**Kick-off: long-reach six-axis industrial robot arm**

System integrators build our products into their own welding and machine-tending cells. They now want one arm that serves two or three stations without a travelling track. We will supply a six-axis industrial robot arm, without its control cabinet, at 300 a year.

What they need:
- Payload 10 kg, with its centre of mass up to 50 mm from the centre of the mounting face in any direction.
- Reach 2,100 mm, from the first axis to the wrist centre.
- At least 130 deg/s on the three main axes and 200 deg/s on the three wrist axes.
- At least 100 degrees of waist turn and 120 degrees of wrist bend, each way.
- Repeatability 0.1 mm.
- Mass at most 300 kg, so that a common workshop truck can place it.
- Three-phase 220 V supply, 5 kW; 5 to 45 °C, in dust and oil mist.

It must fit what they already have: tools to ISO 9409-1-50-4-M6, and floor plates with four M16 anchors on a 300 mm square. No cable may loop round the base as the arm turns.

If power fails, the load must not drop. An emergency stop from full speed at a travel limit must end before anything solid is hit. The arm must know its position after a holiday with the cabinet off. Integrators' fitters must be able to renew the grease in place, and to set the zero position again after changing a motor, without measuring equipment.

Factory cost should stay below €12,000 per arm.

We machine, weld, paint and assemble in house. Within reach are foundries, forges, extruders, moulders, sheet-metal, spring and gear shops and printing bureaus, and we buy catalogue machine elements and electrics freely.

---

## What 10 kg asks at full stretch

I set the shoulder axis 180 mm ahead of the waist. The upper arm is 820 mm, and the forearm 1,103 mm on a line 100 mm above the elbow axis, so the wrist centre lies √(1,103² + 100²) = 1,108 mm from that axis. The elbow's limit keeps the two 10 degrees off straight, and they give 180 + √(820² + 1,108² + 2 × 820 × 1,108 × cos 10°) = 2,101 mm.

I estimate 55 kg for the upper arm, 32 for the elbow with its drives, 22 for the forearm and 8 for the wrist head. Stretched level with the load, gravity then asks about 1,120 N m of the shoulder and 390 N m of the elbow, both still to be tested. The flange lies 180 mm past the bend axis, which sees 10 × 9.81 × 0.23 + 7 for the head = 30 N m.

## Motors on the joints, not a linkage

A parallel linkage could keep the elbow drive down at the shoulder. The 7 kg motor and 6.3 kg reducer out at the elbow cost 13.3 × 9.81 × 0.82 = 107 N m there. But on a 200 mm crank, 0.02 mm of bearing play becomes 0.11 mm at the wrist, which alone spends the repeatability. So each main axis has a cycloidal reducer on the joint. The shoulder's gravity load is 76 % of its rating, so it needs no balancing spring.

## Turning the waist round its own cables

A loop outside the 316 mm turret would have to pay out 0.28 m each way for 100 degrees, and would sweep the floor plate. I take a hollow reducer instead, with a steel cable tube up its middle. The price is a motor off the axis and a 29:96 gear pair, which brings 36.75:1 to 122:1.

The reducer's own bearings carry the arm: 1,120 + 127 × 9.81 × 0.18 = 1,344 N m, against 2,940 allowed. Lifting the stretched arm at the shoulder's full peak torque would put about 2,700 + 2,300 N × 0.18 = 3,100 N m on them, so the controller limits that peak to 2,500 N m at long reach, which puts 2,500 + 2,170 N × 0.18 = 2,890 N m on them. That leaves out the turret's own overhang, of which the shoulder's motor and reducer case alone make 19 × 9.81 × 0.18 = 34 N m. So the limit isn't yet shown to be low enough, and must be worked out again with the turret's weight before release.

## Torque, axis by axis

- **Waist:** 9.55 N m × 122 at about 80 % efficiency gives 925 N m. The stretched arm has roughly 220 kg m², so the 2,450 N m peak gives 11 rad/s².
- **Shoulder:** 11.1 × 156 × 0.85 = 1,470 N m. Full speed takes the motor to 3,850 rpm, above its rated 3,000 but below its 4,500 limit.
- **Elbow:** 4.77 × 121 × 0.85 = 490 N m.
- **Roll:** 71 N m against 30 with the wrist bent square.
- **Bend:** 34 N m against 30.
- **Flange:** 22 N m against 10 × 9.81 × 0.05 = 5.

## An arm on one side

Bolting the upper arm to one side of both reducers leaves the other side free for motors. A two-sided arm would need a second bearing at each joint. The cost is twist: 72 kg hangs 170 mm beside the arm's middle, or 120 N m. A closed box takes that well, so the arm is hollow with 10 mm walls, and the trunk cables run inside. At its 126 mm waist the section modulus is about 120,000 mm³, so even the 3,120 N m of the shoulder's brake gives only 26 MPa, where ductile iron yields at over 200.

## Wrist motors in the fork

Motors 5 and 6 could sit at the elbow and drive through nested shafts. In the fork they add only 26 N m to the elbow and need one short toothed belt each. Strain wave reducers suit the small diameters. The flange drive passes the bend axis by a cross shaft and bevel pair, so bending also turns the flange; the controller must cancel that.

The roll motor sits above the forearm's line. A 40:64 gear pair brings its torque down to a hollow 50:1 unit, through which the wrist leads pass. The 100 mm offset keeps that bore clear of the elbow drive.

The fork's cheeks stand 133 mm apart, so that the 128 mm nose can fold back between them.

## Castings for 300 arms

The cost aim decides for sand castings: 300 a year will not repay permanent moulds, and welded links would need the same boring after much fitting and stress relief. Base, turret and upper arm are ductile iron, for stiffness.

From the elbow outward the castings are aluminium A356. The forearm tube, 102 mm outside and 86 inside, would with its flanges weigh about 6.5 kg more in iron, or 33 N m on an elbow already at 80 %. A full-acceleration moment of 510 N m, an estimate, stresses it to 510,000 / 51,500 = 10 MPa, against a fatigue strength of about 60.

The shoulder and elbow motors carry the reducers' input gears on their shafts. The motor's and reducer's pilots are therefore cut in one clamping, within 0.035 mm of one line.

Sheet-steel covers and gaskets are laser cut. One wrist cover and one motor plate serve both sides.

## Stopping and finding zero

Every motor has a brake. The shoulder's holds 20 × 156 = 3,120 N m. I estimate stopping angles of 21, 16 and 12.5 degrees at waist, shoulder and elbow. The polyurethane buffers on their steel stops stand at least 46, 16.3 and 14 degrees past the travel limits. They cushion a touch at jog speed only, and are renewed after a harder blow.

Each axis has a pair of reamed holes that a pin or gauge enters at zero. Two lithium cells in the base keep the encoders counting.

## Leads, heat and grease

Two heavy sockets on the base lid feed three looms, tested before they go in. Between grips the leads twist 144 degrees a metre at the waist and 172 at the roll axis, of 180 allowed. Swivel glands keep the outside conduits from twisting.

The drives stay in the cabinet. The elbow motor lies under a cover, so for 45 °C that cover has a vent. Nipples and drain plugs let fresh grease push out the old on every axis but the bend, whose reducer has neither. At roll and flange they open on the reducer's input side only, so the flow inside it is to be tested.

## Building and servicing it

Waist reducer and turret are joined first and lowered onto the base. Then come the waist motor, shoulder reducer, upper arm and shoulder motor. Elbow and wrist are built on the bench; the forearm tube joins them. The looms are drawn in before the covers close. The tube's screws sit close beside it and need an angled key.

## Check against the brief

- **Payload:** met on drive ratings; the estimated moments are to be tested. The bend drive, at 30 of 34 N m, and the roll bearing, at 510 of 580, have little to spare, and the waist bearings need the shoulder's peak torque limited at long reach, to a figure still to be confirmed with the turret's weight.
- **Reach:** met, 2,101 mm with the elbow at its limit. A forearm of 1,095 mm would reach 2,100 only in line, and 2,093 at that limit. Going straight would use up most of the elbow's stopping distance, so the forearm tube is 8 mm longer instead, for about 1 % more load on the roll bearing.
- **Speed:** met, 148 and 222 deg/s against 130 and 200, but for the hardest lifts: there shoulder and elbow drop to just the 130 asked, if the test of the supply's draw allows it.
- **Travel:** met at the waist, with 115 degrees for the 100 needed. The bend has just the 120 asked, if it proves to stop in time from there. The tool flange then clears the fork by about 45 mm, where 135 degrees would leave 4, but tools much wider than the flange still need a smaller limit.
- **Repeatability:** to be tested.
- **Mass:** met, 255 kg of at most 300.
- **Supply:** to be tested in the hardest lift. Lifting with shoulder and elbow at full speed would take 3.9 kW before losses, 3.9 / 0.85 = 4.6 with the gears' and over 5 with the motors' and drives'. So the controller slows such lifts to 130 deg/s, or 4.03 kW at the motors; with motors and drives at about 90 %, that draws 4.03 / 0.9 = 4.5 kW of the 5. It also eases them up to that speed, where the shoulder's 2,500 N m limit alone would take 2,500 × 2.27 = 5.7 kW.
- **Temperature, dust and oil mist:** to be tested.
- **Tool interface:** met for tools that centre in the 31.5 mm recess, and for those that centre on the standard's 63 mm outer rim. The flange is 96 mm across to hold its own screws, so its last 8 mm are turned down to that rim, and the screws are sunk below the shoulder.
- **Floor interface:** met, with four 18 mm holes for the M16 anchors on a 300 mm square.
- **No cable round the base:** met, as all leads rise inside the hollow waist.
- **Load held without power:** met by the brakes, with 3,120 N m against 1,120 at the shoulder, 8 × 121 = 968 against 390 at the elbow, and 1.5 × 80 = 120 against 30 or less at each wrist axis.
- **Emergency stop:** to be tested. The bend has no stop of its own, and its tool flange meets the fork at 136.4 degrees. A limit of 135 would leave 1.4 degrees, which full speed covers in 6 ms; the limit of 120 leaves 16.4. While the brake closes, the falling load can bring the bend to 4.6 rad/s. With an estimated 1.3 kg m² to halt, and 1.5 × 80 - 30 = 90 N m to do it, the closed brake then needs ½ × 1.3 × 4.6² / 90 = 0.15 rad, or 9 degrees. That gives it about 30 ms to close, which the test must show. The main axes are to be tested too; the shoulder has only 0.3 degrees in hand before its buffer.
- **Position kept when off:** provided for; cell life is to be tested.
- **Grease renewed in place:** missed at the bend, whose reducer has no nipple or drain; provided for at waist, shoulder and elbow; to be tested inside the roll and flange reducers. The bend's must be bought with ports for both, within reach under the wrist cover; whether one is sold so is to be checked, and the flow inside it tested too.
- **Zero setting on site:** met; the bend's hole lies under a wrist cover.
- **Cost:** not costed; parts and hours must be priced against the €12,000 before release. Sand castings, laser-cut covers, shared wrist parts and catalogue drives serve it.

The model that follows doesn't have the bend reducer's grease ports yet, and they hold up the release. The slower, gentler lifts and the shoulder's torque limit stand with its electrics, for whoever builds the cabinet.

design.py (build123d, millimetres) builds the pieces and their assembly, and ends with product, the parts list, where each made piece names the folder of its shop programs. Its other words: bodies: what moves as one, the first standing still; joins: how the copies of a body hold; joints: a tree, each at 0 in the pose drawn; couples: gears, screws, belts and cables; cables: drawn only; order: each copy with the way it comes from, and how far; show: about six seconds of the product at work; stands: false if it is held, hung or bolted down; mounted: what a wall, door or bench holds; slack: loose by nature, but captive; in_place: wound, tied or threaded where it sits; yearly: how many are made in a year; spec: the ratings, loads, sizes and flows of such a product; drives: what moves each axis; tools: tool points with their payload; unit: two parts of one bought reducer or screw; tolerances: datums, sizes and fits that matter, by piece. Part 1 of 6:

FILE: design.py
"""Six-axis industrial robot arm, 10 kg at 2,100 mm."""

import math
from bisect import bisect
from functools import cache
from itertools import accumulate
from typing import NamedTuple

from build123d import *


# ---------------------------------------------------------------- skeleton and pose
SHOULDER_X, SHOULDER_Z = -180, 535
ARM_LENGTH = 820
ROLL_Z = 100  # the forearm's line above the elbow axis
FOREARM_LENGTH = 1103  # reaches 2,101 with the elbow at its limit, 10 degrees off straight
FLANGE_REACH = 180
LEAN, DROOP = 30, 5  # upper arm back from upright, forearm below level

# ---------------------------------------------------------------- shop habits
STOCK = 3  # on machined faces of castings
DRAFT = 1.5
LEAD_IN = 0.5
PLAY, CLOSE_PLAY = 0.08, 0.02  # off each spigot, and off those that line a bearing or an input gear up (h7)
GRIP, LIGHT_GRIP = 0.025, 0.008  # seats of outer rings: the middle of N7, and of K7 for small bearings
SHAFT_GRIP, LIGHT_SHAFT_GRIP = 0.012, 0.006  # seats of inner rings: k6
BOND_GAP = 0.03  # a second bearing's outer ring slides in, finds its own place, and is held there by retaining compound that can be drawn
SHEET_T = 3.04
CLAMP_HOLE = 6.6  # takes a screw that holds a casting on the fixture
GASKET_T, GASKET_GAP = 1.5, 1  # closed-cell EPDM, as cut and as screwed down
SPACER_D = {4: 8, 5: 10}  # by screw: a steel ring DIN 988, GASKET_GAP thick, sits in each hole of a gasket and takes the screw's preload
DOWEL, SMALL_DOWEL, DOWEL_GRIP, DOWEL_PLAY = (10, 24), (6, 16), 0.02, 0.01  # the p6 shank stays in its H7 hole, and the g6 head slides
DIAMOND_PLAY, DIAMOND_LAND = 0.04, 0.3  # a dowel beside a pilot or a round dowel only clocks: its head is e8, and relieved to two lands of this share of its diameter
ZERO_D, ZERO_DEPTH = 6, 8  # each axis has a pair of reamed holes that a pin or a two-pin gauge enters at its mastering position
PITCH = {2: 0.4, 3: 0.5, 4: 0.7, 5: 0.8, 6: 1.0, 8: 1.25, 10: 1.5, 12: 1.75, 16: 2.0}
TAP_DRILL = {3: 2.5, 4: 3.3, 5: 4.2, 6: 5.0, 8: 6.8, 10: 8.5, 12: 10.2, 16: 14}
CLEARANCE = {3: 3.4, 4: 4.5, 5: 5.5, 6: 6.6, 8: 9, 10: 11, 12: 13.5, 16: 17.5}
COUNTERBORE = {3: 6.5, 4: 8, 5: 10, 6: 11, 8: 15, 10: 18, 12: 20, 16: 26}
HEAD = {3: (5.5, 2.5), 4: (7, 3), 5: (8.5, 4), 6: (10, 5), 8: (13, 6), 10: (16, 8), 12: (18, 10), 16: (24, 14)}  # ISO 4762: head, key
KEYS = {10: (3, 10, 1.8, 1.4), 14: (5, 16, 3, 2.3), 19: (6, 28, 3.5, 2.8), 22: (6, 32, 3.5, 2.8)}  # DIN 6885 by shaft: width, length, depth in shaft and hub


# ---------------------------------------------------------------- bought units
class Plug(NamedTuple):
    """An angled motor plug. A round one screws onto its socket; a flat one has a length toward its lead, and the thread of two captive screws."""
    width: float
    height: float
    thread: float
    length: float = 0


class Servo(NamedTuple):
    frame: float
    flange_t: float
    length: float
    cap_d: float
    cap_l: float
    pilot: float
    pcd: float
    screw: int
    shaft: int
    shaft_l: float
    socket_z: float
    plugs: tuple


class Cycloid(NamedTuple):
    flange: float
    flange_t: float
    body: float
    body_l: float
    pilot: float
    pilot_l: float
    pcd: float
    screws: int
    screw: int
    carrier: float
    out: float
    out_pcd: float
    out_screws: int
    bore: float
    tail: float
    play: float = CLOSE_PLAY


class StrainWave(NamedTuple):
    flange: float
    flange_t: float
    pcd: float
    screw: int
    body: float
    depth: float
    out: float
    input_z: float
    bore: float
    shaft: float
    out_d: float
    out_pcd: float
    out_screws: int
    out_screw: int
    input_d: float
    input_pcd: float
    input_screw: int
    play: float = PLAY


MAIN_PLUG, ELBOW_PLUG, ENCODER_PLUG = Plug(44, 70, 38), Plug(27, 50, 23), Plug(21, 34, 17)  # shell 24, M23 and M17
FLAT_PLUGS = (Plug(20, 13, 2, 22), Plug(14, 11, 2, 18))  # power with brake, and encoder
WAIST_MOTOR = Servo(130, 13, 235, 100, 46, 110, 145, 8, 22, 58, 145, (MAIN_PLUG, ENCODER_PLUG))
SHOULDER_MOTOR = Servo(130, 13, 230, 100, 46, 110, 145, 8, 22, 58, 132, (MAIN_PLUG, ENCODER_PLUG))
ELBOW_MOTOR = Servo(110, 12, 185, 86, 38, 95, 130, 8, 19, 45, 100, (ELBOW_PLUG, ENCODER_PLUG))
WRIST_MOTOR = Servo(60, 7, 126, 54, 26, 50, 70, 5, 14, 30, 76, FLAT_PLUGS)  # axes 4 and 5
FLANGE_MOTOR = Servo(60, 7, 108, 54, 26, 50, 70, 5, 14, 30, 58, FLAT_PLUGS)
MOTOR_PILOT_H, ELBOW_MOTOR_TURN = 4, 146  # the elbow motor's sockets look into the lobe of its cover
WAIST_RV = Cycloid(250, 59, 250, 59, 210, 8, 233, 12, 10, 199, 75, 150, 8, 72, 6, PLAY)  # frame 120C with evenly spaced screws
SHOULDER_RV = Cycloid(238, 22, 202, 55, 202, 24, 221, 24, 10, 179, 65, 140, 12, 44, 39)  # frame 160N with evenly spaced carrier screws
ELBOW_RV = Cycloid(183, 22, 150, 44, 150, 16, 168, 16, 8, 128, 50, 96, 8, 40, 19.5)  # frame 60N with evenly spaced carrier screws
CARRIER_SCREW = 12
ROLL_SW = StrainWave(142, 11, 132, 5, 115, 32.5, 25, -39.5, 36, 44, 97, 72, 12, 5, 54, 45, 4)  # size 32
BEND_SW = StrainWave(95, 8, 84, 3, 74, 25.5, 19, -31.5, 21, 26, 62, 46, 8, 4, 34, 27.5, 3, CLOSE_PLAY)  # size 20
FLANGE_SW = StrainWave(84, 7, 74, 3, 64, 28.5, 20, -35.5, 19, 24, 54, 40, 12, 3, 32, 25.5, 3)  # size 17
SW_SCREWS, SW_INPUT_SCREWS, SW_PILOT, SW_STEP = 12, 6, 2.5, 4.5  # the output stands one step above its housing
CENTRE_BEARING, BEND_BEARING, MITRE_BEARING, CROSS_BEARING = (70, 90, 10), (80, 100, 10), (17, 35, 10), (15, 32, 9)
TUBE_SEAL, SLEEVE_SEAL, CROSS_SEAL = (60, 80, 8), (32, 47, 7), (16, 28, 7)  # DIN 3760
FLANGE_SEAL = TUBE_SEAL
TUBE_LEAD, SLEEVE_LEAD, LEAD_ANGLE = 2, 1.4, 20  # the tapers that open a seal's lip, DIN 3760
TUBE_BUSH, SLEEVE_BUSH = (50, 54, 10, 60, 2), (23, 26, 11, 32, 1.5)  # bore, outside, length, flange and its thickness
O_CORD, O_GROOVE, O_RING_Z = 2, (2.8, 1.55), 4
# From full speed, stretched and loaded, the brakes halt waist, shoulder and elbow within 21, 16 and 12.5 degrees, and each stop lies further than that past its limit.
# A buffer cushions a touch at jog speed; a harder blow bottoms it, the steel behind it bears the drive's peak torque, and the buffer is renewed.
BUFFER_D, BUFFER_H, BUFFER_STUD = 25, 15, 10
OUTLET_D, OUTLET_PITCH = 8, 1  # taper plug DIN 906 M8 x 1
RUBBER_GRIP, SEAL_GRIP = 0.3, 0.12  # how far plugs and lip seals stand into their bores' walls


# ---------------------------------------------------------------- harness
class Socket(NamedTuple):
    """A heavy-duty bulkhead housing of the B series, along its long side."""
    length: float
    cutout: float
    screws: float


SOCKET_24B, SOCKET_10B, SOCKET_ACROSS = Socket(140, 108, 130), Socket(93, 64, 83), Socket(43, 35, 32)
SOCKET_H, SOCKET_TAIL, SOCKET_LEVERS, HOOD_H, HOOD_NECK = 28, 19, 57, 57, 24
CONDUIT_D, CONDUIT_BORE, CONDUIT_GRIP = 28.5, 23, 18  # corrugated, nominal width 23
MOTOR_LEADS = [(15, -9, -13), (6, -19, -1), (15, 8, -14), (6, 19, -3)]  # power and encoder of waist and shoulder: diameter, and place in the waist tube
TRUNK = [(9, -5, 8), (9, 5, 8), (7, 0, 16.5), (4, 12, 16)]  # power of the elbow, power of axes 4 to 6, their encoders, the upper arm's earth
BASE_EARTH = (4, -12, 16)
TRUNK_IN_ARM = [(9, 4.6, 1.4), (9, -4.6, 1.4), (7, 0, -5.4), (4, -5.6, -5.2)]  # the same, round the conduit's middle; they fill 43 % of it
WRIST_LEADS = [(9, -4, 0), (7, 5, 0)]  # power and encoders of axes 5 and 6
ELBOW_LEADS = [(9, -4, -4), (6, 5, 4)]  # power and encoder of the elbow, in the window to its motor
ARM_RING, ELBOW_RING, RING_STUD = (20, 26), (17, 57), 8  # a pipe ring's bore, and how far it stands off its wall
GLAND_THREAD, GLAND_NUT_T, GLAND_BODY_H, GLAND_H = (40, 1.5, 11), 6, 18, 30
SWIVEL_D, SWIVEL_Z, SWIVEL_BEAD, SWIVEL_PLAY = 34, 5, (37, 3), 0.2  # the sleeve that turns in a gland, and the bead that keeps it there

# ---------------------------------------------------------------- base
FOOT, FOOT_CORNER, FOOT_T, FOOT_RELIEF, FOOT_RELIEF_W = 366, 22, 22, 6, 202
ANCHOR_SQUARE, ANCHOR_HOLE, ANCHOR_PAD, ANCHOR_PAD_Z = 300, 18, 60, 28
BASE_PARTING, DOWEL_X = 18, 112
CONE_R, KNEE_R, KNEE_Z, RIM_R, RIM_Z, BASE_WALL = 157, 137, 164, 135, 223, 13
DECK_UNDER, DECK_Z, DECK_TOP, DECK_HOLE, RIM_BORE, FIXTURE_PCD = 192, 213, 216, 108, 256, 212
DRAIN_R, DRAIN_ANGLE, DRAIN_Z, DRAIN_D, DRAIN_RING = 64, 112.5, 202, 6, 10  # the waist's grease leaves under the reducer
FLOOR_Z, FLOOR_D, FLOOR_HOLE, FLOOR_PCD, FLOOR_LEDGE_T = 11, 280, 250, 266, 16
BOX_X, BOX_W, BOX_Z, BOX_WALL = 250, 183, 178, 10
BOX_MOUTH = (142, 134)
BOX_MID = (BASE_PARTING + BOX_Z) / 2
SIDE_PAD, SIDE_PAD_X, SIDE_PAD_Y = (98, 122), 195, 96
FRONT_PAD_X, FRONT_PAD_W, FRONT_PAD_Z = 143, 80, 200
STOP_SEAT, STOP_SEAT_X, STOP_SEAT_TOP = (42, 148), 226, 214
STOP_X0, STOP_POST_X, STOP_X1, STOP_W, STOP_Z, STOP_H, STOP_POST_H, STOP_SCREW_X = 161, 190, 240, 40, 197, 45, 88, 222
STOP_SCREW, STOP_DOWEL_X, STOP_PAD_W = 16, 174, 28  # the post stands on a pad, and a dowel under its zero hole takes the blow
LID, LID_T, LID_SCREWS = (184, 164), 4.76, (162, 140)
SOCKET_Y = 45  # room for both sockets' levers, and for fingers
CELL_X, CELL_PLUS_Y, CELL_PEGS, BOARD_OUTLET_Y = 10, 14, ((6, -2.75), (-6, -49.25)), 44
EARTH_LUG_T, EARTH_WASHER_T = 0.8, 0.6
BRACKET, BRACKET_HOLE, BRACKET_SPAN, BRACKET_POST = (76, 130), 57, 118, 100
BOARD, BOARD_T, BOARD_SCREWS, STANDOFF_H = (44, 108), 1.6, (35, 99), 10

# ---------------------------------------------------------------- turret
TURRET_Z, TURRET_PARTING, TURRET_FLANGE_R, TURRET_FLANGE_Z = 288, 297, 158, 305
DRUM_R, DRUM_Z, DRUM_WALL = 143, 372, 15
LUG_W, LUG_R, LUG_Z, LUG_ANGLES, LUG_HOLE_R, LUG_PIN = 24, 176, 310, (49, 115, -115, -49), 168, 8
GEAR_ROOM_Z, GEAR_ROOF_Z, TURRET_HOLE = 322, 346, 66
ENTRY_BOSS_D, ENTRY_Z, ENTRY_T = 86, 386, 10
WAIST_MODULE, WAIST_PINION_TEETH, WAIST_WHEEL_TEETH, WAIST_WHEEL_Z, WAIST_WHEEL_W = 2, 29, 96, 322, 20
WAIST_CENTRES, PINION_ANGLE = WAIST_MODULE * (WAIST_PINION_TEETH + WAIST_WHEEL_TEETH) / 2, -74
PINION_X, PINION_Y = WAIST_CENTRES * math.cos(math.radians(PINION_ANGLE)), WAIST_CENTRES * math.sin(math.radians(PINION_ANGLE))
CENTRE_PCD, WAIST_WHEEL_BORE, UPPER_BEARING_Z, CENTRE_FLOAT = 90, 74, 348, 1
PEDESTAL_R, PEDESTAL_Z0, PEDESTAL_Z, PEDESTAL_BORE, PEDESTAL_PCD = 50, 309, 403, 74, 87
PORT_Z, PORT_REACH, NIPPLE_Z = 345, 55, 386
MOTOR_PLATE_T, MOTOR_PLATE_BORE = 16, 65
WAIST_ADAPTER, WAIST_ADAPTER_T, WAIST_ADAPTER_PCD = 150, 13, 188
CABLE_TUBE_BORE, CABLE_TUBE_TOP, CABLE_TUBE_FLANGE, CABLE_TUBE_PCD = TUBE_BUSH[1], 372, (100, 6), 90
SADDLE_AT, SADDLE_T, HARNESS_CLIP, EARTH_CLIP = (5, 122), 2, (CONDUIT_D, 16, 50), (4, 12, 20)  # a clip's bore, width and span of screws
RING_R, RING_T, RING_BOSS_R, RING_BOSS_Y, RING_WALL_Y, RING_PORT_Z = 140, 45, 103, -14, 3, 88
DRESS_PCD, DRESS_ANGLES = 244, [a for a in range(0, 360, 30) if a not in (210, 240)]  # the skirt takes the place of two
WEB_T, RIB_T, RIB_X, RIB_Y, LEDGE_Y, LEDGE_T = 28, 14, 82, -96, -80, 17
EAR_Y, EAR_HOLES, EYE_Z, EYE_Y, SHOULDER_ZERO_R = 25, ((158, 40), (158, 0), (158, -40)), 175, (20, 36), 174
STOP_R, STOP_ANGLES, STOP_SPAN, STOP_POST, STOP_FOOT_T, STOP_POST_T = (120, 148), (28, 105), 24, 8.5, 22, 73
STOP_SCREW_R, STOP_SCREW_ANGLE = 130, 19
DOG_X, DOG_W, DOG_T, DOG_STEP, DOG_STEP_H, DOG_SCREWS = (-207, -127), 40, 24, (-192, -160), 10, (-149, 11)
DOG_ROOT_X, DOG_ROOT_W, DOG_DOWELS, DOG_BUFFER_X = (-157, -149), 84, (-138, 30), -178  # under the flange

# ---------------------------------------------------------------- upper arm: x along it, z toward the far side
ARM_FACE, ARM_MID, ARM_WALL = 128, 160, 10
ARM_ROWS = [(x, -w, w, ARM_FACE, top, (7, 6), ARM_MID) for x, w, top in [(-101, 101, 178), (40, 101, 184), (95, 94, 198), (160, 83, 215), (260, 70, 221), (490, 63, 211), (660, 70, 197), (750, 82, 190), (905, 85, 186)]]
ARM_ENDS = dict(start=(101, "z"), end=(85, "z"), draft=4)
ARM_HUBS = ((0, 194, 168, 193), (ARM_LENGTH, 150, 124, 201))  # x, boss, pocket, rim
ARM_FLOOR, ARM_PILOT = 21, 4
GLAND_HOLE = GLAND_THREAD[0] + 0.5
ARM_DRAINS = ((195, 44, 103), (-22.5, 24, 86))  # between two carrier screws: angle, and the radii of its inner end and its plug
ARM_SUMP_H, ARM_DRAIN_H, ARM_DRAIN_PAD_W = 2, 11.5, 20  # heights above the carrier
ARM_PORTS, ARM_PORT_D, ARM_PLUG_D, ARM_PLUG_T, ARM_PLUG_SEAM = (264, 580), 50, 58, 3, (1.5, 1)
ARM_DOG, ARM_DOG_X, ARM_DOG_Z, ARM_MARK = (66, 58), 148, 90, (168, 14)
BAR_R, BAR_ANGLES, BAR_END, BAR_T, BAR_H, BAR_SCREW_ANGLES, BAR_PAD_Z = (118, 146), (-20, 44), 9, 22, 50, (-4, 14), 124
BAR_DOWEL_ANGLES, BAR_DOWEL_SET, BAR_PAD, ELBOW_ZERO_ANGLE = (-12, 22), 3, (112, 150, -38, 59), 40

# ---------------------------------------------------------------- elbow housing: origin on the elbow axis
ELBOW_HALF, ELBOW_WALL = 65, 8
ELBOW_FRONT, ELBOW_REAR, ELBOW_EAVE, ELBOW_TOP, ELBOW_RIDGE = -180, 25, 214, 243, 36
BARREL_R, BARREL_Y, COVER_Y = 102, 72, -67
ELBOW_MOTOR_Y, ELBOW_MOTOR_WALL, ELBOW_MOTOR_ROOM = -45, 23, 160
ROLL_BOSS_D, ROLL_SEAT_X = 160, -218
TOP_BOSSES, TOP_BOSS, TOP_BOSS_Z = (-128, -52), (44, 96), 247
SIDE_BOSS, SIDE_BOSS_AT, SIDE_BOSS_Y, SIDE_BOSS_HOLES = (56, 24), (-106, 142), 70, 33
CAP_Z, CAP_D, CAP_X = 205, 66, -196
CHIN, CHIN_LIP_W, CHIN_LIP_Y = ((-206, 14), (-44, -91)), 12, 70
ROLL_MODULE, ROLL_PINION_TEETH, ROLL_WHEEL_TEETH, ROLL_TEETH_X, ROLL_WHEEL_W = 1.5, 40, 64, -129, 15
ROLL_MOTOR_Z = ROLL_Z + ROLL_MODULE * (ROLL_PINION_TEETH + ROLL_WHEEL_TEETH) / 2
BULKHEAD_X, BULKHEAD_T, ADAPTER_D, ADAPTER_T, ADAPTER_SPIGOT, ADAPTER_PCD = -100, 11, 94, 10, 64, 82
LEAD_WINDOW, LEAD_WINDOW_D, LEAD_WINDOW_T = (-78, 88), 36, 10
ELBOW_SOCKET_AT, ELBOW_RING_X, ELBOW_EARTH_AT, EARTH_BOSS_D = (-50, 142), -72, (-91, -36, 132), 14
FRONT_DOG, FRONT_DOG_PAD, ELBOW_DOG_Y = (128, 159, 40), (64, 12), 100  # radius, angle above +x, and diameter
REAR_DOG_ANGLE, REAR_DOG_R, REAR_DOG_ROOT = 50, BARREL_R + 4, (38, 68)  # the angle of its face, its inner radius, and where it stands on the barrel
REAR_COVER_T, REAR_COVER_Z, REAR_COVER_WALL, REAR_SCREWS = 17, 108, 4, (55, 120, 204)
COVER_H, COVER_WALL, COVER_FLANGE_T, COVER_PCD, COVER_ANGLES, FLUTE_TAPER = 178, 5, 8, 188, (25, 85, 205, 265, 325), 3.5
COVER_DRUM = [(0, 102), (132, 98), (COVER_H, 83)]  # height, radius
COVER_LOBE = [(0, [(-10, 99), (-105, 122), (-140, 116), (-162, 84), (-152, 48), (-90, -26), (0, -30)]),
              (52, [(-10, 96), (-104, 119), (-137, 113), (-158, 83), (-149, 49), (-88, -23), (0, -27)]),
              (88, [(-10, 90), (-86, 97), (-114, 92), (-132, 70), (-128, 44), (-85, -14), (0, -20)]),
              (174, [(-10, 52), (-42, 58), (-55, 53), (-66, 40), (-70, 24), (-66, 4), (0, -2)])]
COVER_LOBE_R = (40, 36, 26, 12)
COVER_WINDOW, COVER_WINDOW_AT = (40, 44), (-44, 104)

# ---------------------------------------------------------------- forearm
COLLAR_D, COLLAR_L = 156, 44
ROLL_FLANGE_D, ROLL_FLANGE_X = 152, (-266, -284)
TUBE_D, TUBE_BORE, TUBE_FLANGE_T, TUBE_SPIGOT, TUBE_SPIGOT_H, TUBE_PCD, TUBE_SCREWS = 102, 86, 17, 100, 4, 130, 8
TUBE_HOLE, TUBE_SINK, TUBE_WASHER = 10, (16, 8.5), (8.4, 15, 1.6)  # a hardened washer ISO 7092 spreads each head's load on the casting
SLEEVE_BORE, SLEEVE_END_X, SLEEVE_FLANGE, SLEEVE_PCD = SLEEVE_BUSH[1], -94, (58, 5), 46
ROLL_ZERO_ANGLE, COLLAR_GAP = 135, 1  # the collar runs clear of the roll flange's neck

# ---------------------------------------------------------------- wrist: origin at the wrist centre
FORK_R, FORK_SPAN, FORK_HALF, FORK_END, FORK_COLLAR_D = 78, 255, 84, 338, 152
TUBE_LENGTH = FOREARM_LENGTH - FORK_END + ROLL_FLANGE_X[1]
FORK_GAP, FORK_GAP_X, FORK_HUB_Y, FORK_HUB_D, FORK_WALL = 66.5, 152, 42, 128, 7
CHEEK_POCKET, CHEEK_WALL = (64, 146, 58), 7
BAY_X, BAY_R, BAY_Y, LEDGE_Y0 = 159, 61, 68, 59
FORK_PAD, FORK_PAD_X, FORK_PAD_Z, FORK_PORT_D = (60, 50), 218, 86, 20
FORK_MOUTH, JUNCTION_D, JUNCTION_T, JUNCTION_PCD, JUNCTION_SPAN = 60, 80, 4.76, 70, 48
JUNCTIONS, JUNCTION_BRACKET, JUNCTION_HOLE = ((-13, 20, 17), (15, 16, 12)), (36, 62), 26  # power and encoder socket: place, thread in the plate and in the plug
JUNCTION_TAIL, JUNCTION_PLUG_L = 6, 48
BEND_MOTOR_X, FLANGE_MOTOR_X = 195, 260
SLIDE_T, SLIDE_SCREWS, SLIDE_TRAVEL = 4.76, (38, 84), 4
BELT_Y, BELT_W, BELT_PITCH, PULLEY_TEETH, PULLEY_OD, PULLEY_GROOVE, PULLEY_DEPTH = 92, 9, 5, 30, 46.6, 3.2, 2.2  # HTD 5M
PULLEY_HUB_Y, PULLEY_L, BEND_PULLEY_W, BEND_PULLEY_WEB = 77, 22, 12, 8
OVAL_T, OVAL_H, OVAL_WALL, OVAL_DOME_R, OVAL_DOME_SPAN, OVAL_EDGE, OVAL_SCREW_R = 4.5, 22, 4, 74, 226, 16, 68
BODY_R, BODY_HALF, BODY_WALL, NOSE_D, NOSE_X = 74, 40, 8, 126, (84, 108)
BEND_WASHER = (4.3, 9, 0.8)  # a hardened washer ISO 7089 spreads the load of each of the bend's output screws on the casting
TRUNNION_SPIGOT, TRUNNION_PCD, TRUNNION_Y = 58, 69, (34, 46, 62, 75.5)  # spigot's end, bearing, flange's top, nose
CROSS_SEAL_Y, CROSS_TRACK_Y = 47, (45.5, 58)  # the seal's shoulder, and the ends of its track
TRUNNION_FLOAT, BEND_ZERO_R, BODY_PORT_ANGLE = 0.2, 57, 40  # the trunnion takes its place from the bearing before it is screwed tight
MITRE_MODULE, MITRE_TEETH, MITRE_BORE, MITRE_BACK, MITRE_FACE, MITRE_SHIM = 1.5, 20, 10, 30, 7, 0.5  # the shims are chosen to set the mesh
NOSE_RING_D, NOSE_RING_L, NOSE_RING_STEP, NOSE_PCD = 120, 27, 10, 104
HUB_D, HUB_X, TOOL_D, TOOL_SPIGOT, TOOL_PCD = 94, (136, 151), 96, 56, 80
ISO_PCD, ISO_RECESS, ISO_PIN = 50, 31.5, 6  # ISO 9409-1-50-4-M6
ISO_RIM, ISO_RIM_H = 63, 8  # its outer rim, h8, on which some tools centre


# ---------------------------------------------------------------- places
PX, NX, PY, NY, PZ, NZ = (1, 0, 0), (-1, 0, 0), (0, 1, 0), (0, -1, 0), (0, 0, 1), (0, 0, -1)
UP = (Align.CENTER, Align.CENTER, Align.MIN)
FLIP = Rot(180, 0, 0)


def at(x, y, z, way=PZ):
    """A place whose z points that way; its x is the link's x, or the link's z on a face that looks along x."""
    return Location(Plane((x, y, z), x_dir=PZ if way[0] else PX, z_dir=way))


def lift(h):
    return Pos(0, 0, h)


def polar(r, angle):
    return r * math.cos(math.radians(angle)), r * math.sin(math.radians(angle))


def circle_of(place, pcd, count, start=0.0):
    return [place * Pos(*polar(pcd / 2, start + 360 * k / count)) for k in range(count)]


def corners_of(place, a, b):
    return [place * Pos(i * a / 2, j * b / 2) for i in (-1, 1) for j in (-1, 1)]


def feet_of(place, clip):
    return circle_of(place, clip[2], 2)


SHOULDER = Pos(SHOULDER_X, 0, SHOULDER_Z)
ARM = SHOULDER * Rot(0, LEAN - 90, 0) * at(0, 0, 0, PY)
ELBOW = Pos((ARM * Pos(ARM_LENGTH, 0, 0)).position) * Rot(0, -DROOP, 0)
WRIST = ELBOW * Pos(-FOREARM_LENGTH, 0, ROLL_Z)


def on_ring(y, way=PY):
    return SHOULDER * at(0, y, 0, way)


def on_roll(x, way=NX):
    return at(x, 0, ROLL_Z, way)


# ---------------------------------------------------------------- machined features
class Holes(NamedTuple):
    """Drilled holes; z of each place points out of the face. thread: size and depth. sink: a counterbore's diameter and depth. run_in: what a cast face may stand above the place."""
    name: str
    places: list
    d: float
    depth: float
    through: bool = False
    thread: tuple = None
    sink: tuple = None
    reamed: bool = False
    run_in: float = 0


class Seat(NamedTuple):
    """A round face or bore; the place is the middle of its floor. cored: the diameter that is open before. A fit has a lead-in."""
    name: str
    place: Location
    d: float
    height: float
    cored: float = 0
    fit: bool = False


class Flat(NamedTuple):
    """A face or pocket of any outline. open: the cutter may run out over its edge."""
    name: str
    place: Location
    corners: list
    height: float
    open: bool = True


class Turned(NamedTuple):
    """A body of revolution from z = start: steps of (diameter, z at which it ends), outside and inside. lead: the depth of a seal's taper at the lower and the upper end. ramps: the z of each step down that is such a taper too."""
    start: float
    outside: list
    inside: list = []
    lead: tuple = (0, 0)
    ramps: tuple = ()


def clear(name, places, size, depth, sink=0):
    return Holes(name, places, CLEARANCE[size], depth, True, sink=(COUNTERBORE[size], sink) if sink else None)


def tapped(name, places, size, depth, through=0):
    return Holes(name, places, TAP_DRILL[size], through or depth + 3 * PITCH[size], bool(through), (size, depth))


def outlets(places, wall):
    return Holes("grease outlets", places, OUTLET_D - OUTLET_PITCH, wall, True, (OUTLET_D, wall), run_in=1)


def pinned(places, dowel, deeper=0):
    """Reamed blind for half of a dowel, so that it lies shut in between its two pieces."""
    return Holes("dowel holes", places, dowel[0], dowel[1] / 2 + 1 + deeper, False, reamed=True)


def zero_hole(place, depth=ZERO_DEPTH, through=False, d=ZERO_D):
    return Holes("zero hole", [place], d, depth, through, reamed=True)


def radial(r, angle, z):
    """A place on a cylinder about z that looks outward."""
    return Rot(0, 0, angle) * at(r, 0, z, PX)


def case_dowel(u):
    """On a cycloidal reducer's seat, between two screws."""
    return Rot(0, 0, 180 / u.screws) * Pos(u.pcd / 2, 0)


def carrier_dowel(u):
    """On its output face; it looks at the carrier."""
    return Rot(0, 0, 180 / u.out_screws) * Pos(u.out_pcd / 2, 0, u.out) * FLIP


def socket_cutout(socket):
    return oblong(-SOCKET_ACROSS.cutout / 2, SOCKET_ACROSS.cutout / 2, -socket.cutout / 2, socket.cutout / 2, 5)


def socket_screws(place, socket):
    return corners_of(place, SOCKET_ACROSS.screws, socket.screws)


def oblong(x0, x1, y0, y1, r=0):
    return [(x0, y0, r), (x1, y0, r), (x1, y1, r), (x0, y1, r)]


def outline(corners, plane=Plane.XY):
    """A face from corners (u, v) or (u, v, radius)."""
    face = Face(Wire.make_polygon([c[:2] for c in corners]))
    for c in corners:
        if len(c) > 2 and c[2]:
            face = face.fillet_2d(c[2], [face.vertices().sort_by_distance((*c[:2], 0))[0]])
    return plane.location * (face if face.normal_at().Z > 0 else -face)


def sector(r0, r1, a0, a1):
    outer, inner = ([polar(r, a) for a in (a0, (a0 + a1) / 2, a1)] for r in (r1, r0))
    return Face(Wire([Edge.make_three_point_arc(*outer), Edge.make_line(outer[2], inner[2]), Edge.make_three_point_arc(*inner[::-1]), Edge.make_line(inner[0], outer[0])]))


def spin(corners, place=Location(), mode=Mode.ADD):
    """Revolves corners (r, z) about the z of a place."""
    revolve(place * outline(corners, Plane.XZ), Axis(place.position, Plane(place).z_dir), mode=mode)


def post(place, d, height, mode=Mode.ADD, draft=0.0):
    with Locations(place):
        if draft:
            Cone(d / 2, d / 2 - height * math.tan(math.radians(draft)), height, align=UP, mode=mode)
        else:
            Cylinder(d / 2, height, align=UP, mode=mode)


def prism(corners, place, height, mode=Mode.ADD, draft=0.0):
    extrude(outline(corners, Plane(place)), height, taper=draft, mode=mode)


def blend(radius):
    """Fillets the foot of the feature that was added last."""
    fillet(edges(Select.NEW), radius)


def inset(corners, by):
    """The corners of an anticlockwise outline, moved inward."""
    out = []
    for a, b, c in zip(corners[-1:] + corners, corners, corners[1:] + corners[:1]):
        u, v = (Vector(*b[:2]) - Vector(*a[:2])).normalized(), (Vector(*c[:2]) - Vector(*b[:2])).normalized()
        move = Vector(-u.Y - v.Y, u.X + v.X) * (by / (1 + u.dot(v)))
        out.append((b[0] + move.X, b[1] + move.Y, *(r and max(r - by, 3) for r in b[2:])))
    return out


def machine(features):
    """Cuts faces, seats and holes into the part in hand."""
    faces, holes = [], []
    for f in features:
        if isinstance(f, Flat):
            faces.append(f.place * Solid.extrude(outline(f.corners), (0, 0, f.height)))
        elif isinstance(f, Seat):
            r = f.d / 2
            mouth = [(r, f.height - LEAD_IN), (r + LEAD_IN, f.height)] if f.fit else [(r, f.height)]
            faces.append(f.place * Solid.revolve(outline([(0, 0), (r, 0), *mouth, (0, f.height)], Plane.XZ), 360, Axis.Z))
        else:
            steps = {depth: d for d, depth in ((f.d, f.depth), *filter(None, (f.thread, f.sink)))}
            depths = [-f.run_in, *sorted(steps)]
            wall = [(steps[z1] / 2, -z) for z0, z1 in zip(depths, depths[1:]) for z in (z0, z1)]
            hole = Solid.revolve(outline([(0, f.run_in), *wall, (0, -f.depth)], Plane.XZ), 360, Axis.Z)
            holes += [place * hole for place in f.places]
    for tools in filter(None, (faces, holes)):
        add(tools, mode=Mode.SUBTRACT)


def contour(start, steps, side, lead=(0, 0), ramps=()):
    """Points (r, z) along the steps, every sharp edge broken but those of small drilled holes; side is 1 outside and -1 inside."""
    points, z0 = [], start
    for k, (d, z1) in enumerate(steps):
        r = d / 2
        broken = side > 0 or d > 10
        lower = broken and (k == 0 or side * (d - steps[k - 1][0]) > 4 * LEAD_IN)
        upper = broken and (k == len(steps) - 1 or side * (d - steps[k + 1][0]) > 4 * LEAD_IN)
        points += [(r - side * LEAD_IN, z0), (r, z0 + LEAD_IN)] if lower else [(r, z0)]
        ramp = (r - steps[k + 1][0] / 2) / math.tan(math.radians(LEAD_ANGLE)) if z1 in ramps else 0
        points += [(r, z1 - LEAD_IN), (r - side * LEAD_IN, z1)] if upper else [(r, z1 - ramp)]
        z0 = z1
    for end, inner, way, depth in ((0, 1, 1, lead[0]), (-1, -2, -1, lead[1])):
        if depth:
            r, z = points[inner][0], points[end][1]
            points[end], points[inner] = (r - depth, z), (r, z + way * depth / math.tan(math.radians(LEAD_ANGLE)))
    return points


def turn(shape):
    inside = contour(shape.start, shape.inside or [(0, shape.outside[-1][1])], -1)
    spin(contour(shape.start, shape.outside, 1, shape.lead, shape.ramps) + inside[::-1])


class Blank(NamedTuple):
    """A flat piece: its rim, and the openings that are cut with it."""
    rim: Face
    openings: list
    thickness: float


def disc(d, place=Location()):
    return Pos(place.position.X, place.position.Y) * Face(Wire.make_circle(d / 2))


def screw_holes(places, size):
    return [disc(CLEARANCE[size], p) for p in places]


def spacer_holes(places, size):
    return [disc(SPACER_D[size], p) for p in places]


def cut_out(blank, holes=()):
    with BuildPart() as part:
        extrude(blank.rim, blank.thickness)
        for opening in blank.openings:
            extrude(opening, blank.thickness, mode=Mode.SUBTRACT)
        machine(holes)
    return part.part


def on_gasket(face):
    """Where a gasket lies on a face; its cover stands GASKET_GAP above the face."""
    return face * lift((GASKET_GAP - GASKET_T) / 2)


def keyway(shaft, z0, z1):
    """A hub's keyway toward +x."""
    width, _, _, depth = KEYS[shaft]
    prism(oblong(0, shaft / 2 + depth, -width / 2, width / 2), lift(z0), z1 - z0, Mode.SUBTRACT)


def key_seat(shaft, z):
    """The pocket for a key in a shaft along z, toward +x."""
    width, length, depth, _ = KEYS[shaft]
    return Flat("key seat", at(shaft / 2 - depth, 0, z, PX), oblong(-length / 2, length / 2, -width / 2, width / 2, width / 2 - 0.01), depth + 1, False)


BACKLASH = 0.06  # of a module


def tooth_gaps(module, teeth):
    """The gaps of an involute spur gear of 20 degrees, with a tooth on +x."""
    pitch = module * teeth / 2
    base, root, tip = pitch * math.cos(math.radians(20)), pitch - 1.25 * module, pitch + module + 0.2
    involute = lambda r: math.tan(a := math.acos(min(base / r, 1))) - a
    half = lambda r: math.degrees((math.pi + 2 * BACKLASH) / (2 * teeth) - involute(pitch) + involute(r))
    low = root + 0.3 * module
    gaps = []
    for k in range(teeth):
        a = (k + 0.5) * 360 / teeth
        left, right = ([polar(r, a + s * half(r)) for r in (low, pitch, tip)] for s in (1, -1))
        gaps.append(Face(Wire([Edge.make_three_point_arc(*right), Edge.make_line(right[2], left[2]), Edge.make_three_point_arc(*left[::-1]), Edge.make_three_point_arc(left[0], polar(root, a), right[0])])))
    return gaps


def hob(module, teeth, z0, z1):
    add([Solid.extrude(lift(z0) * gap, (0, 0, z1 - z0)) for gap in tooth_gaps(module, teeth)], mode=Mode.SUBTRACT)


# ---------------------------------------------------------------- flowing bodies
def section(x, y0, y1, z0, z1, n, mid, slope, side):
    """The outline across X at x: y0 to y1 wide at height mid, z0 to z1 high. n: 2 an ellipse, 3 full, 6 nearly square; (above, below) if they differ. Both halves lean in from mid by slope, the draft."""
    y, half, edges = (y0 + y1) / 2, (y1 - y0) / 2, []
    for high, power in zip((z1 - mid, z0 - mid), n if isinstance(n, tuple) else (n, n)):
        if abs(high) < 1e-6:
            edges.append(Edge.make_line((x, y1, mid), (x, y0, mid)))
            continue
        lean = min(slope * abs(high), 0.6 * half)
        turns = [k * math.pi / 400 for k in range(401)]
        rise = [abs(math.sin(t)) ** (2 / power) if 0 < k < 400 else 0 for k, t in enumerate(turns)]
        fine = [Vector(x, y + (half - lean * r) * math.copysign(abs(math.cos(t)) ** (2 / power), math.cos(t)), mid + high * r) for t, r in zip(turns, rise)]
        run = [0, *accumulate((b - a).length for a, b in zip(fine, fine[1:]))]
        spots = [(bisect(run, s := run[-1] * k / 12) - 1, s) for k in range(1, 12)]
        points = [fine[0], *(fine[i] + (fine[i + 1] - fine[i]) * ((s - run[i]) / (run[i + 1] - run[i])) for i, s in spots), fine[-1]]
        ways = [Vector(0, -lean, way * high).normalized() * (run[-1] / 12) for way in (1, -1)]
        edges.append(Edge.make_spline(points, ways, parameters=list(range(13)), scale=False))
    return Wire([edges[side < 0], Edge.make_line((x, y0, mid), (x, y1, mid))] if side else edges)


def rounded(s, depth, how):
    """Rows that close the end s over depth: a "dome", a barrel about "y" or "z" (which narrows at its tip, for draft), or "flat" with an edge of that radius."""
    x, y0, y1, z0, z1, n, mid = s
    y, out = (y0 + y1) / 2, []
    for f in (0.12, 0.2, 0.3, 0.4, 0.5, 0.6, 0.7, 0.8, 0.87, 0.93, 0.97, 0.99, 1):
        fy, fz = {"dome": (f, f), "y": (1, f), "z": (f, 1 - (1 - f) ** 4 * 1.3), "flat": (1, 1)}[how]
        edge = abs(depth) * (1 - f) * (how == "flat")
        out.append((x + depth * (1 - math.sqrt(1 - f * f)), y + (y0 - y) * fy + edge, y + (y1 - y) * fy - edge, mid + (z0 - mid) * fz + edge, mid + (z1 - mid) * fz - edge, n, mid))
    return out


def even(rows):
    """Rows at even steps, on curves that pass through the given ones and never overshoot them: a loft through uneven sections bulges."""
    flat = [(*r[:5], *(r[5] if isinstance(r[5], tuple) else (r[5], r[5])), r[6]) for r in rows]
    steps = [math.hypot(b[0] - a[0], max(abs(v - u) for u, v in zip(a[1:5], b[1:5]))) for a, b in zip(flat, flat[1:])]
    rates = [[(v - u) / h for u, v in zip(a, b)] for a, b, h in zip(flat, flat[1:], steps)]
    slopes = [rates[0], *([2 * p * q / (p + q) if p * q > 0 else 0 for p, q in zip(a, b)] for a, b in zip(rates, rates[1:])), rates[-1]]
    out, count = [], min(max(round(sum(steps) / 15), 20), 40)
    for i in range(count):
        s, k = i * sum(steps) / (count - 1), 0
        while k < len(steps) - 1 and s > steps[k]:
            s, k = s - steps[k], k + 1
        t, h = s / steps[k], steps[k]
        r = [(1 + 2 * t) * (1 - t) ** 2 * a + t * (1 - t) ** 2 * h * p + t * t * (3 - 2 * t) * b + t * t * (t - 1) * h * q for a, b, p, q in zip(flat[k], flat[k + 1], slopes[k], slopes[k + 1])]
        out.append((*r[:5], (r[5], r[6]), r[7]))
    return out


def laid(rows, wall, start, end, past):
    rows = [(*r[:5], r[5] if len(r) > 5 else 2.5, r[6] if len(r) > 6 else (r[3] + r[4]) / 2) for r in rows]
    if wall:
        slope = lambda k, i: (rows[min(k + 1, len(rows) - 1)][i] - rows[max(k - 1, 0)][i]) / (rows[min(k + 1, len(rows) - 1)][0] - rows[max(k - 1, 0)][0])
        rows = [(r[0], *(r[i] + wall * math.hypot(1, slope(k, i)) * (1 if i % 2 else -1) for i in range(1, 5)), *r[5:]) for k, r in enumerate(rows)]
    for way, how in ((1, start), (-1, end)):
        first, rest = (rows[0], rows[1:]) if way > 0 else (rows[-1], rows[-2::-1])
        first = (first[0] + way * (wall if how else -past * bool(wall)), *first[1:])
        rows = ((rounded(first, way * max(how[0] - wall, 1), how[1]) if how else [first]) + rest)[::way]
    return even(rows)


def body(rows, wall=0.0, start=None, end=None, side=0, past=1.0, draft=1.5, at=Plane.XY):
    """A smooth solid along X through rows (x, y0, y1, z0, z1, n, mid); n and mid may be left off; mid = z0 (a flat bottom) is for solid bodies with square or dome ends only.
    start, end: (depth, "dome", "y", "z" or "flat") closes that end inside the first or last x, round or with an edge radius, and the next row lies further in than depth; None cuts it square and leaves it open.
    With wall: the room inside, which runs past an open end. side: 1 or -1 gives only what lies above or below mid; a room then reaches 1 past it, so that a half shell is the one less the other. at: where X, Y and Z lie."""
    rows = [(*r[:6], r[6] - side * bool(wall)) for r in laid(rows, wall, start, end, past)]
    near = [(rows[max(k - 1, 0)], rows[min(k + 1, len(rows) - 1)]) for k in range(len(rows))]
    steep = [min(math.hypot(1, max(abs(b[1] - a[1]), abs(b[2] - a[2])) / (b[0] - a[0])), 4) for a, b in near]
    return Solid.make_loft([at * section(*r, math.tan(math.radians(draft)) * s, side) for r, s in zip(rows, steep)])


# ---------------------------------------------------------------- base
WAIST_UNIT = at(0, 0, TURRET_Z, NZ)
LID_FACE = at(BOX_X, 0, BOX_MID, PX) * Rot(0, 0, -90)
ANCHORS = corners_of(lift(ANCHOR_PAD_Z - 2), ANCHOR_SQUARE, ANCHOR_SQUARE)
DECK_SCREWS = circle_of(at(0, 0, DECK_UNDER, NZ), WAIST_RV.out_pcd, WAIST_RV.out_screws)
EARTH = Rot(0, 0, 180 / WAIST_RV.out_screws) * at(WAIST_RV.out_pcd / 2 + 6, 0, DECK_UNDER, NZ) * Rot(0, 0, 180)
FLOOR_FACE = at(0, 0, FLOOR_Z, NZ)
WAIST_STOP_DOWEL = Pos(STOP_DOWEL_X, 0)
FLOOR_SCREWS = circle_of(Location(), FLOOR_PCD, 8, 22.5)
DRAIN = Pos(*polar(DRAIN_R, DRAIN_ANGLE), DECK_Z)
DRAIN_MOUTH = radial(RIM_R + 1, DRAIN_ANGLE, DRAIN_Z)
BASE_CUTS = [
    *(Flat("foot", at(0, 0, 0, NZ) * Rot(0, 0, a), oblong(FOOT_RELIEF_W / 2 - 2, FOOT / 2 + 1, FOOT_RELIEF_W / 2 - 2, FOOT / 2 + 1), STOCK) for a in (0, 90, 180, 270)),
    Seat("screw face under the deck", at(0, 0, DECK_UNDER, NZ), WAIST_RV.out_pcd + 30, STOCK, DECK_HOLE),
    Seat("floor face", FLOOR_FACE, FLOOR_D + 4, STOCK, FLOOR_HOLE),
    Seat("rim", lift(RIM_Z), 2 * RIM_R + 4, STOCK, RIM_BORE - 2 * STOCK),
    Seat("room for the case screws", lift(DECK_TOP), RIM_BORE, RIM_Z - DECK_TOP, DECK_HOLE),
    Seat("carrier seat", lift(DECK_Z), WAIST_RV.carrier, DECK_TOP - DECK_Z, DECK_HOLE, True),
    *(Seat("anchor spot face", p, 36, 2) for p in ANCHORS),
    Flat("slot for the stop", lift(STOP_Z), oblong(STOP_X0 - 11, STOP_SEAT_X + 34, -STOP_W / 2 - 0.1, STOP_W / 2 + 0.1, 8), STOP_SEAT_TOP - STOP_Z, False),
    Flat("lid face", LID_FACE, oblong(-BOX_W / 2 - 1, BOX_W / 2 + 1, -LID[1] / 2, LID[1] / 2), STOCK),
    Holes("anchor holes", ANCHORS, ANCHOR_HOLE, ANCHOR_PAD_Z - 2, True),
    Holes("floor dowels", [at(x, ANCHOR_SQUARE / 2 + 12, FOOT_T) for x in (-DOWEL_X, DOWEL_X)], 12, FOOT_T, True, reamed=True),
    clear("carrier screws", circle_of(lift(DECK_Z), WAIST_RV.out_pcd, WAIST_RV.out_screws), CARRIER_SCREW, DECK_Z - DECK_UNDER),
    tapped("earth screw", [EARTH], 5, 12),
    tapped("stop screw", [at(STOP_SCREW_X, 0, STOP_Z)], STOP_SCREW, STOP_Z - BOX_Z + BOX_WALL, STOP_Z - BOX_Z + BOX_WALL),
    tapped("lid screws", corners_of(LID_FACE, *LID_SCREWS), 5, 12),
    tapped("floor screws", [FLOOR_FACE * p for p in FLOOR_SCREWS], 5, 10),
    pinned([WAIST_UNIT * carrier_dowel(WAIST_RV), lift(STOP_Z) * WAIST_STOP_DOWEL], DOWEL),
    Holes("grease way", [DRAIN], DRAIN_D, DECK_Z - DRAIN_Z, sink=(DRAIN_RING + O_CORD, O_GROOVE[1])),
]
FIXTURE_HOLES = Holes("fixture holes", circle_of(lift(DECK_TOP + STOCK), FIXTURE_PCD, 4, 45), CLAMP_HOLE, DECK_TOP - DECK_UNDER + 2 * STOCK, True)
DECK_PLUGS = [p * lift(-STOCK) for p in FIXTURE_HOLES.places]
BASE_DRILLED = [
    Holes("plugs in the fixture holes", DECK_PLUGS, OUTLET_D - OUTLET_PITCH, DECK_TOP - DECK_UNDER + STOCK, True, (OUTLET_D, OUTLET_D + 2)),
    Holes("grease outlet", [DRAIN_MOUTH], OUTLET_D - OUTLET_PITCH, RIM_R + 5 - DRAIN_R, thread=(OUTLET_D, OUTLET_D + 3)),
    Holes("gutter drain", [radial(RIM_R + 1, 90, DECK_TOP + 2.6)], 5, RIM_R + 2 - RIM_BORE / 2, True),  # what runs in under the reducer runs out again
]


@cache
def base_body():
    half = FOOT / 2
    with BuildPart() as part:
        plate = oblong(-half, half, -half, half, FOOT_CORNER)
        prism(plate, at(0, 0, BASE_PARTING, NZ), BASE_PARTING + STOCK, draft=DRAFT)
        prism(plate, lift(BASE_PARTING), FOOT_T - BASE_PARTING, draft=20)
        for a in (0, 90):  # the foot stands on its four corners
            prism(oblong(-FOOT, FOOT, -FOOT_RELIEF_W / 2, FOOT_RELIEF_W / 2), lift(-STOCK) * Rot(0, 0, a), FOOT_RELIEF + STOCK, Mode.SUBTRACT, 10)
        for p in corners_of(lift(BASE_PARTING), ANCHOR_SQUARE, ANCHOR_SQUARE):
            post(p, ANCHOR_PAD, ANCHOR_PAD_Z - BASE_PARTING, draft=10)
            blend(3)
        spin([(0, BASE_PARTING), (CONE_R + 12, BASE_PARTING), (CONE_R + 11, FOOT_T + 0.5), (CONE_R, FOOT_T + 1, 10), (KNEE_R, KNEE_Z, 40), (RIM_R, RIM_Z + STOCK), (0, RIM_Z + STOCK)])
        prism(oblong(-FRONT_PAD_X - 2, -100, -FRONT_PAD_W / 2 - 2, FRONT_PAD_W / 2 + 2, 8), lift(60), FRONT_PAD_Z - 60, draft=1)
        blend(5)
        with BuildPart() as box:
            prism(oblong(60, BOX_X + 20, -BOX_W / 2, BOX_W / 2), lift(BASE_PARTING), BOX_Z - BASE_PARTING, draft=1)
            split(bisect_by=Plane.YZ.offset(BOX_X + STOCK), keep=Keep.BOTTOM)
            fillet(box.edges().group_by(Axis.Z)[-1].filter_by(Axis.X), 7)
        w, h = SIDE_PAD
        for way in (PY, NY):
            prism(oblong(-w / 2, w / 2, -h / 2, h / 2, 9), at(SIDE_PAD_X, way[1] * (SIDE_PAD_Y - 10), BOX_MID, way), 10, draft=5)
            blend(3)
        w, h = STOP_SEAT
        prism(oblong(-w / 2, w / 2, -h / 2, h / 2, 5), at(STOP_SEAT_X, 0, BOX_Z - 2), STOP_SEAT_TOP - BOX_Z + 2, draft=2)
        blend(5)
        prism(oblong(STOP_X0, STOP_SEAT_X, -STOP_PAD_W / 2, STOP_PAD_W / 2, 8), lift(BOX_Z - 2), STOP_Z + STOCK - BOX_Z + 2, draft=2)
    return part.part


@cache
def base_room():
    """The cored inside: cone, deck hole and connection box."""
    under, top, wall = DECK_UNDER - STOCK, DECK_TOP + STOCK, BASE_WALL
    with BuildPart() as part:
        ledge = [(CONE_R - wall, FLOOR_Z - STOCK), (FLOOR_HOLE / 2, FLOOR_Z - STOCK), (FLOOR_HOLE / 2, FLOOR_Z + FLOOR_LEDGE_T), (CONE_R - wall - 0.7, FLOOR_Z + FLOOR_LEDGE_T, 5)]
        spin([(0, -STOCK), (CONE_R - wall, -STOCK), *ledge, (KNEE_R - wall, KNEE_Z), (KNEE_R - wall - 1, under, 12), (DECK_HOLE / 2, under), (DECK_HOLE / 2, top),
              (RIM_BORE / 2 - STOCK, top), (RIM_BORE / 2 - STOCK, RIM_Z + STOCK), (0, RIM_Z + STOCK)])
        w, h = BOX_W / 2 - BOX_WALL - 2, (BOX_Z - BASE_PARTING) / 2 - BOX_WALL
        prism(oblong(-w, w, -h, h, 14), LID_FACE * lift(60 - BOX_X), BOX_X - 60 - 16)
        w, h = BOX_MOUTH
        prism(oblong(-w / 2, w / 2, -h / 2, h / 2, 6), LID_FACE * lift(-20), 20 + STOCK)
    return part.part

def make_base():
    with BuildPart() as part:
        add(base_body())
        add(base_room(), mode=Mode.SUBTRACT)
        machine([*BASE_CUTS, *BASE_DRILLED])
    return part.part


BASE_SOCKETS = ((Pos(-SOCKET_Y, 0, LID_T), SOCKET_24B), (Pos(SOCKET_Y, 0, LID_T), SOCKET_10B))
LID_OUTLINE = oblong(-LID[0] / 2, LID[0] / 2, -LID[1] / 2, LID[1] / 2, 6)
LID_SCREW_PLACES = corners_of(lift(LID_T), *LID_SCREWS)
LID_SOCKET_SCREWS = [p for place, socket in BASE_SOCKETS for p in socket_screws(place, socket)]
LID_STANDOFFS = corners_of(lift(LID_T), *BOARD_SCREWS)
BRACKET_POSTS = [Pos(0, s * BRACKET_SPAN / 2) for s in (-1, 1)]
BASE_LID = Blank(outline(LID_OUTLINE), [*screw_holes(LID_SCREW_PLACES + BRACKET_POSTS, 5), *(place * lift(-LID_T) * outline(socket_cutout(socket)) for place, socket in BASE_SOCKETS)], LID_T)
LID_DRILLED = [tapped("socket screws", LID_SOCKET_SCREWS, 4, LID_T, LID_T), clear("standoff screws", LID_STANDOFFS, 3, LID_T)]
LID_GASKET = Blank(outline(inset(LID_OUTLINE, 3)), [*spacer_holes(LID_SCREW_PLACES, 5), outline(oblong(-BOX_MOUTH[0] / 2, BOX_MOUTH[0] / 2, -BOX_MOUTH[1] / 2, BOX_MOUTH[1] / 2, 6))], GASKET_T)
BASE_FLOOR = Blank(disc(FLOOR_D), screw_holes(FLOOR_SCREWS, 5), SHEET_T)
FLOOR_GASKET = Blank(disc(FLOOR_D), [*spacer_holes(FLOOR_SCREWS, 5), disc(FLOOR_HOLE)], GASKET_T)
HARNESS_BRACKET = Blank(outline(oblong(-BRACKET[0] / 2, BRACKET[0] / 2, -BRACKET[1] / 2, BRACKET[1] / 2, 14)), [*screw_holes(BRACKET_POSTS, 5), disc(BRACKET_HOLE)], SHEET_T)


def make_base_lid():
    return cut_out(BASE_LID, LID_DRILLED)


def make_lid_gasket():
    return cut_out(LID_GASKET)


def make_base_floor():
    return cut_out(BASE_FLOOR)


def make_floor_gasket():
    return cut_out(FLOOR_GASKET)


def make_harness_bracket():
    return cut_out(HARNESS_BRACKET)


def make_battery_board():
    with BuildPart() as part:
        Box(*BOARD, BOARD_T, align=UP)
        machine([Holes("screws", corners_of(lift(BOARD_T), *BOARD_SCREWS), 3.2, BOARD_T, True),
                 Holes("cell holders", [at(s * CELL_X + x, CELL_PLUS_Y + y, BOARD_T) for s in (-1, 1) for x, y in CELL_PEGS], 2.6, BOARD_T, True)])
    return part.part


WAIST_STOP_OUTLINE = [(STOP_X0, 0, 1), (STOP_X1, 0, 1), (STOP_X1, STOP_H, 2), (STOP_POST_X, STOP_H, 10), (STOP_POST_X, STOP_POST_H, 2), (STOP_X0, STOP_POST_H, 2)]
WAIST_STOP_SIDE = at(0, STOP_W / 2, 0, NY)
WAIST_STOP_CUTS = [
    clear("screw", [at(STOP_SCREW_X, 0, STOP_H)], STOP_SCREW, STOP_H, STOP_SCREW + 1),
    Holes("cross holes", [at(x, -STOP_W / 2, STOP_H / 2, NY) for x in (184, 204)], 8, STOP_W, True),
]
WAIST_STOP_DRILLED = [
    zero_hole(at(LUG_HOLE_R, 0, STOP_POST_H), 12, d=LUG_PIN),  # a pin through the turret's last lug drops into it
    pinned([WAIST_STOP_DOWEL * FLIP], DOWEL),
]


def make_waist_stop():
    with BuildPart() as part:
        prism(WAIST_STOP_OUTLINE, WAIST_STOP_SIDE, STOP_W)
        machine(WAIST_STOP_CUTS + WAIST_STOP_DRILLED)
    return part.part


CABLE_TUBE = Turned(-CABLE_TUBE_FLANGE[1], [(CABLE_TUBE_FLANGE[0], 0), (WAIST_RV.bore - PLAY, 6), (TUBE_SEAL[0], CABLE_TUBE_TOP - DECK_Z)], [(CABLE_TUBE_BORE, CABLE_TUBE_TOP - DECK_Z)], (0, TUBE_LEAD))
CABLE_TUBE_CUTS = [clear("screws", circle_of(at(0, 0, CABLE_TUBE.start, NZ), CABLE_TUBE_PCD, 4, 45), 5, CABLE_TUBE_FLANGE[1])]


def make_cable_tube():
    with BuildPart() as part:
        turn(CABLE_TUBE)
        machine(CABLE_TUBE_CUTS)
    return part.part


WAIST_WHEEL = Turned(0, [(WAIST_MODULE * (WAIST_WHEEL_TEETH + 2), WAIST_WHEEL_W)], [(WAIST_WHEEL_BORE, 10), (160, WAIST_WHEEL_W)])
WAIST_WHEEL_CUTS = [clear("screws", circle_of(lift(10), CENTRE_PCD, 6), 6, 10)]


def make_centre_gear():
    with BuildPart() as part:
        turn(WAIST_WHEEL)
        machine(WAIST_WHEEL_CUTS)
        hob(WAIST_MODULE, WAIST_WHEEL_TEETH, 0, WAIST_WHEEL_W)
    return part.part


WAIST_MOTOR_Z = PEDESTAL_Z + MOTOR_PLATE_T + WAIST_ADAPTER_T
WAIST_PINION_Z = WAIST_WHEEL_Z - 1
WAIST_SHAFT_END = WAIST_MOTOR_Z - WAIST_MOTOR.shaft_l - WAIST_PINION_Z
WAIST_PINION = Turned(0, [(WAIST_MODULE * (WAIST_PINION_TEETH + 2), WAIST_WHEEL_W + 2), (40, WAIST_SHAFT_END + 44)], [(20, WAIST_SHAFT_END - 20), (9, WAIST_SHAFT_END), (WAIST_MOTOR.shaft, WAIST_SHAFT_END + 44)])
WAIST_PINION_KEYWAY = (WAIST_SHAFT_END + 3.5, WAIST_SHAFT_END + 44)
WAIST_PINION_RELIEF = Holes("run-out of the keyway", [at(20, 0, WAIST_SHAFT_END + 5, PX)], 8, 12, True)


def make_waist_pinion():
    with BuildPart() as part:
        turn(WAIST_PINION)
        machine([WAIST_PINION_RELIEF])
        keyway(WAIST_MOTOR.shaft, *WAIST_PINION_KEYWAY)
        hob(WAIST_MODULE, WAIST_PINION_TEETH, 0, WAIST_WHEEL_W + 2)
    return part.part


# ---------------------------------------------------------------- turret
PEDESTAL = Pos(PINION_X, PINION_Y)
DOG_SCREW_PLACES = [Pos(DOG_SCREWS[0], s * DOG_SCREWS[1]) for s in (-1, 1)]
DOG_DOWEL_PLACES = [Pos(DOG_DOWELS[0], s * DOG_DOWELS[1]) * Rot(0, 0, 90) for s in (-1, 1)]
SHOULDER_UNIT = on_ring(RING_T)
STOP_BLOCKS = [SHOULDER_UNIT * Rot(0, 0, a) for a in STOP_ANGLES]
STOP_SCREWS, STOP_DOWEL = [Pos(*polar(STOP_SCREW_R, s * STOP_SCREW_ANGLE)) for s in (-1, 1)], Pos(STOP_SCREW_R, 0)
UPPER_SEAT_Z = UPPER_BEARING_Z + CENTRE_BEARING[2] + CENTRE_FLOAT
TURRET_PORTS = [PEDESTAL * at(0, -PORT_REACH, PORT_Z, NY), on_ring(RING_BOSS_Y, NY) * Pos(0, RING_PORT_Z)]
TURRET_NIPPLES = [PEDESTAL * at(-PORT_REACH, 0, NIPPLE_Z, NX), on_ring(RING_BOSS_Y, NY) * Pos(0, -RING_PORT_Z)]
SADDLE = Pos(*SADDLE_AT, DRUM_Z)
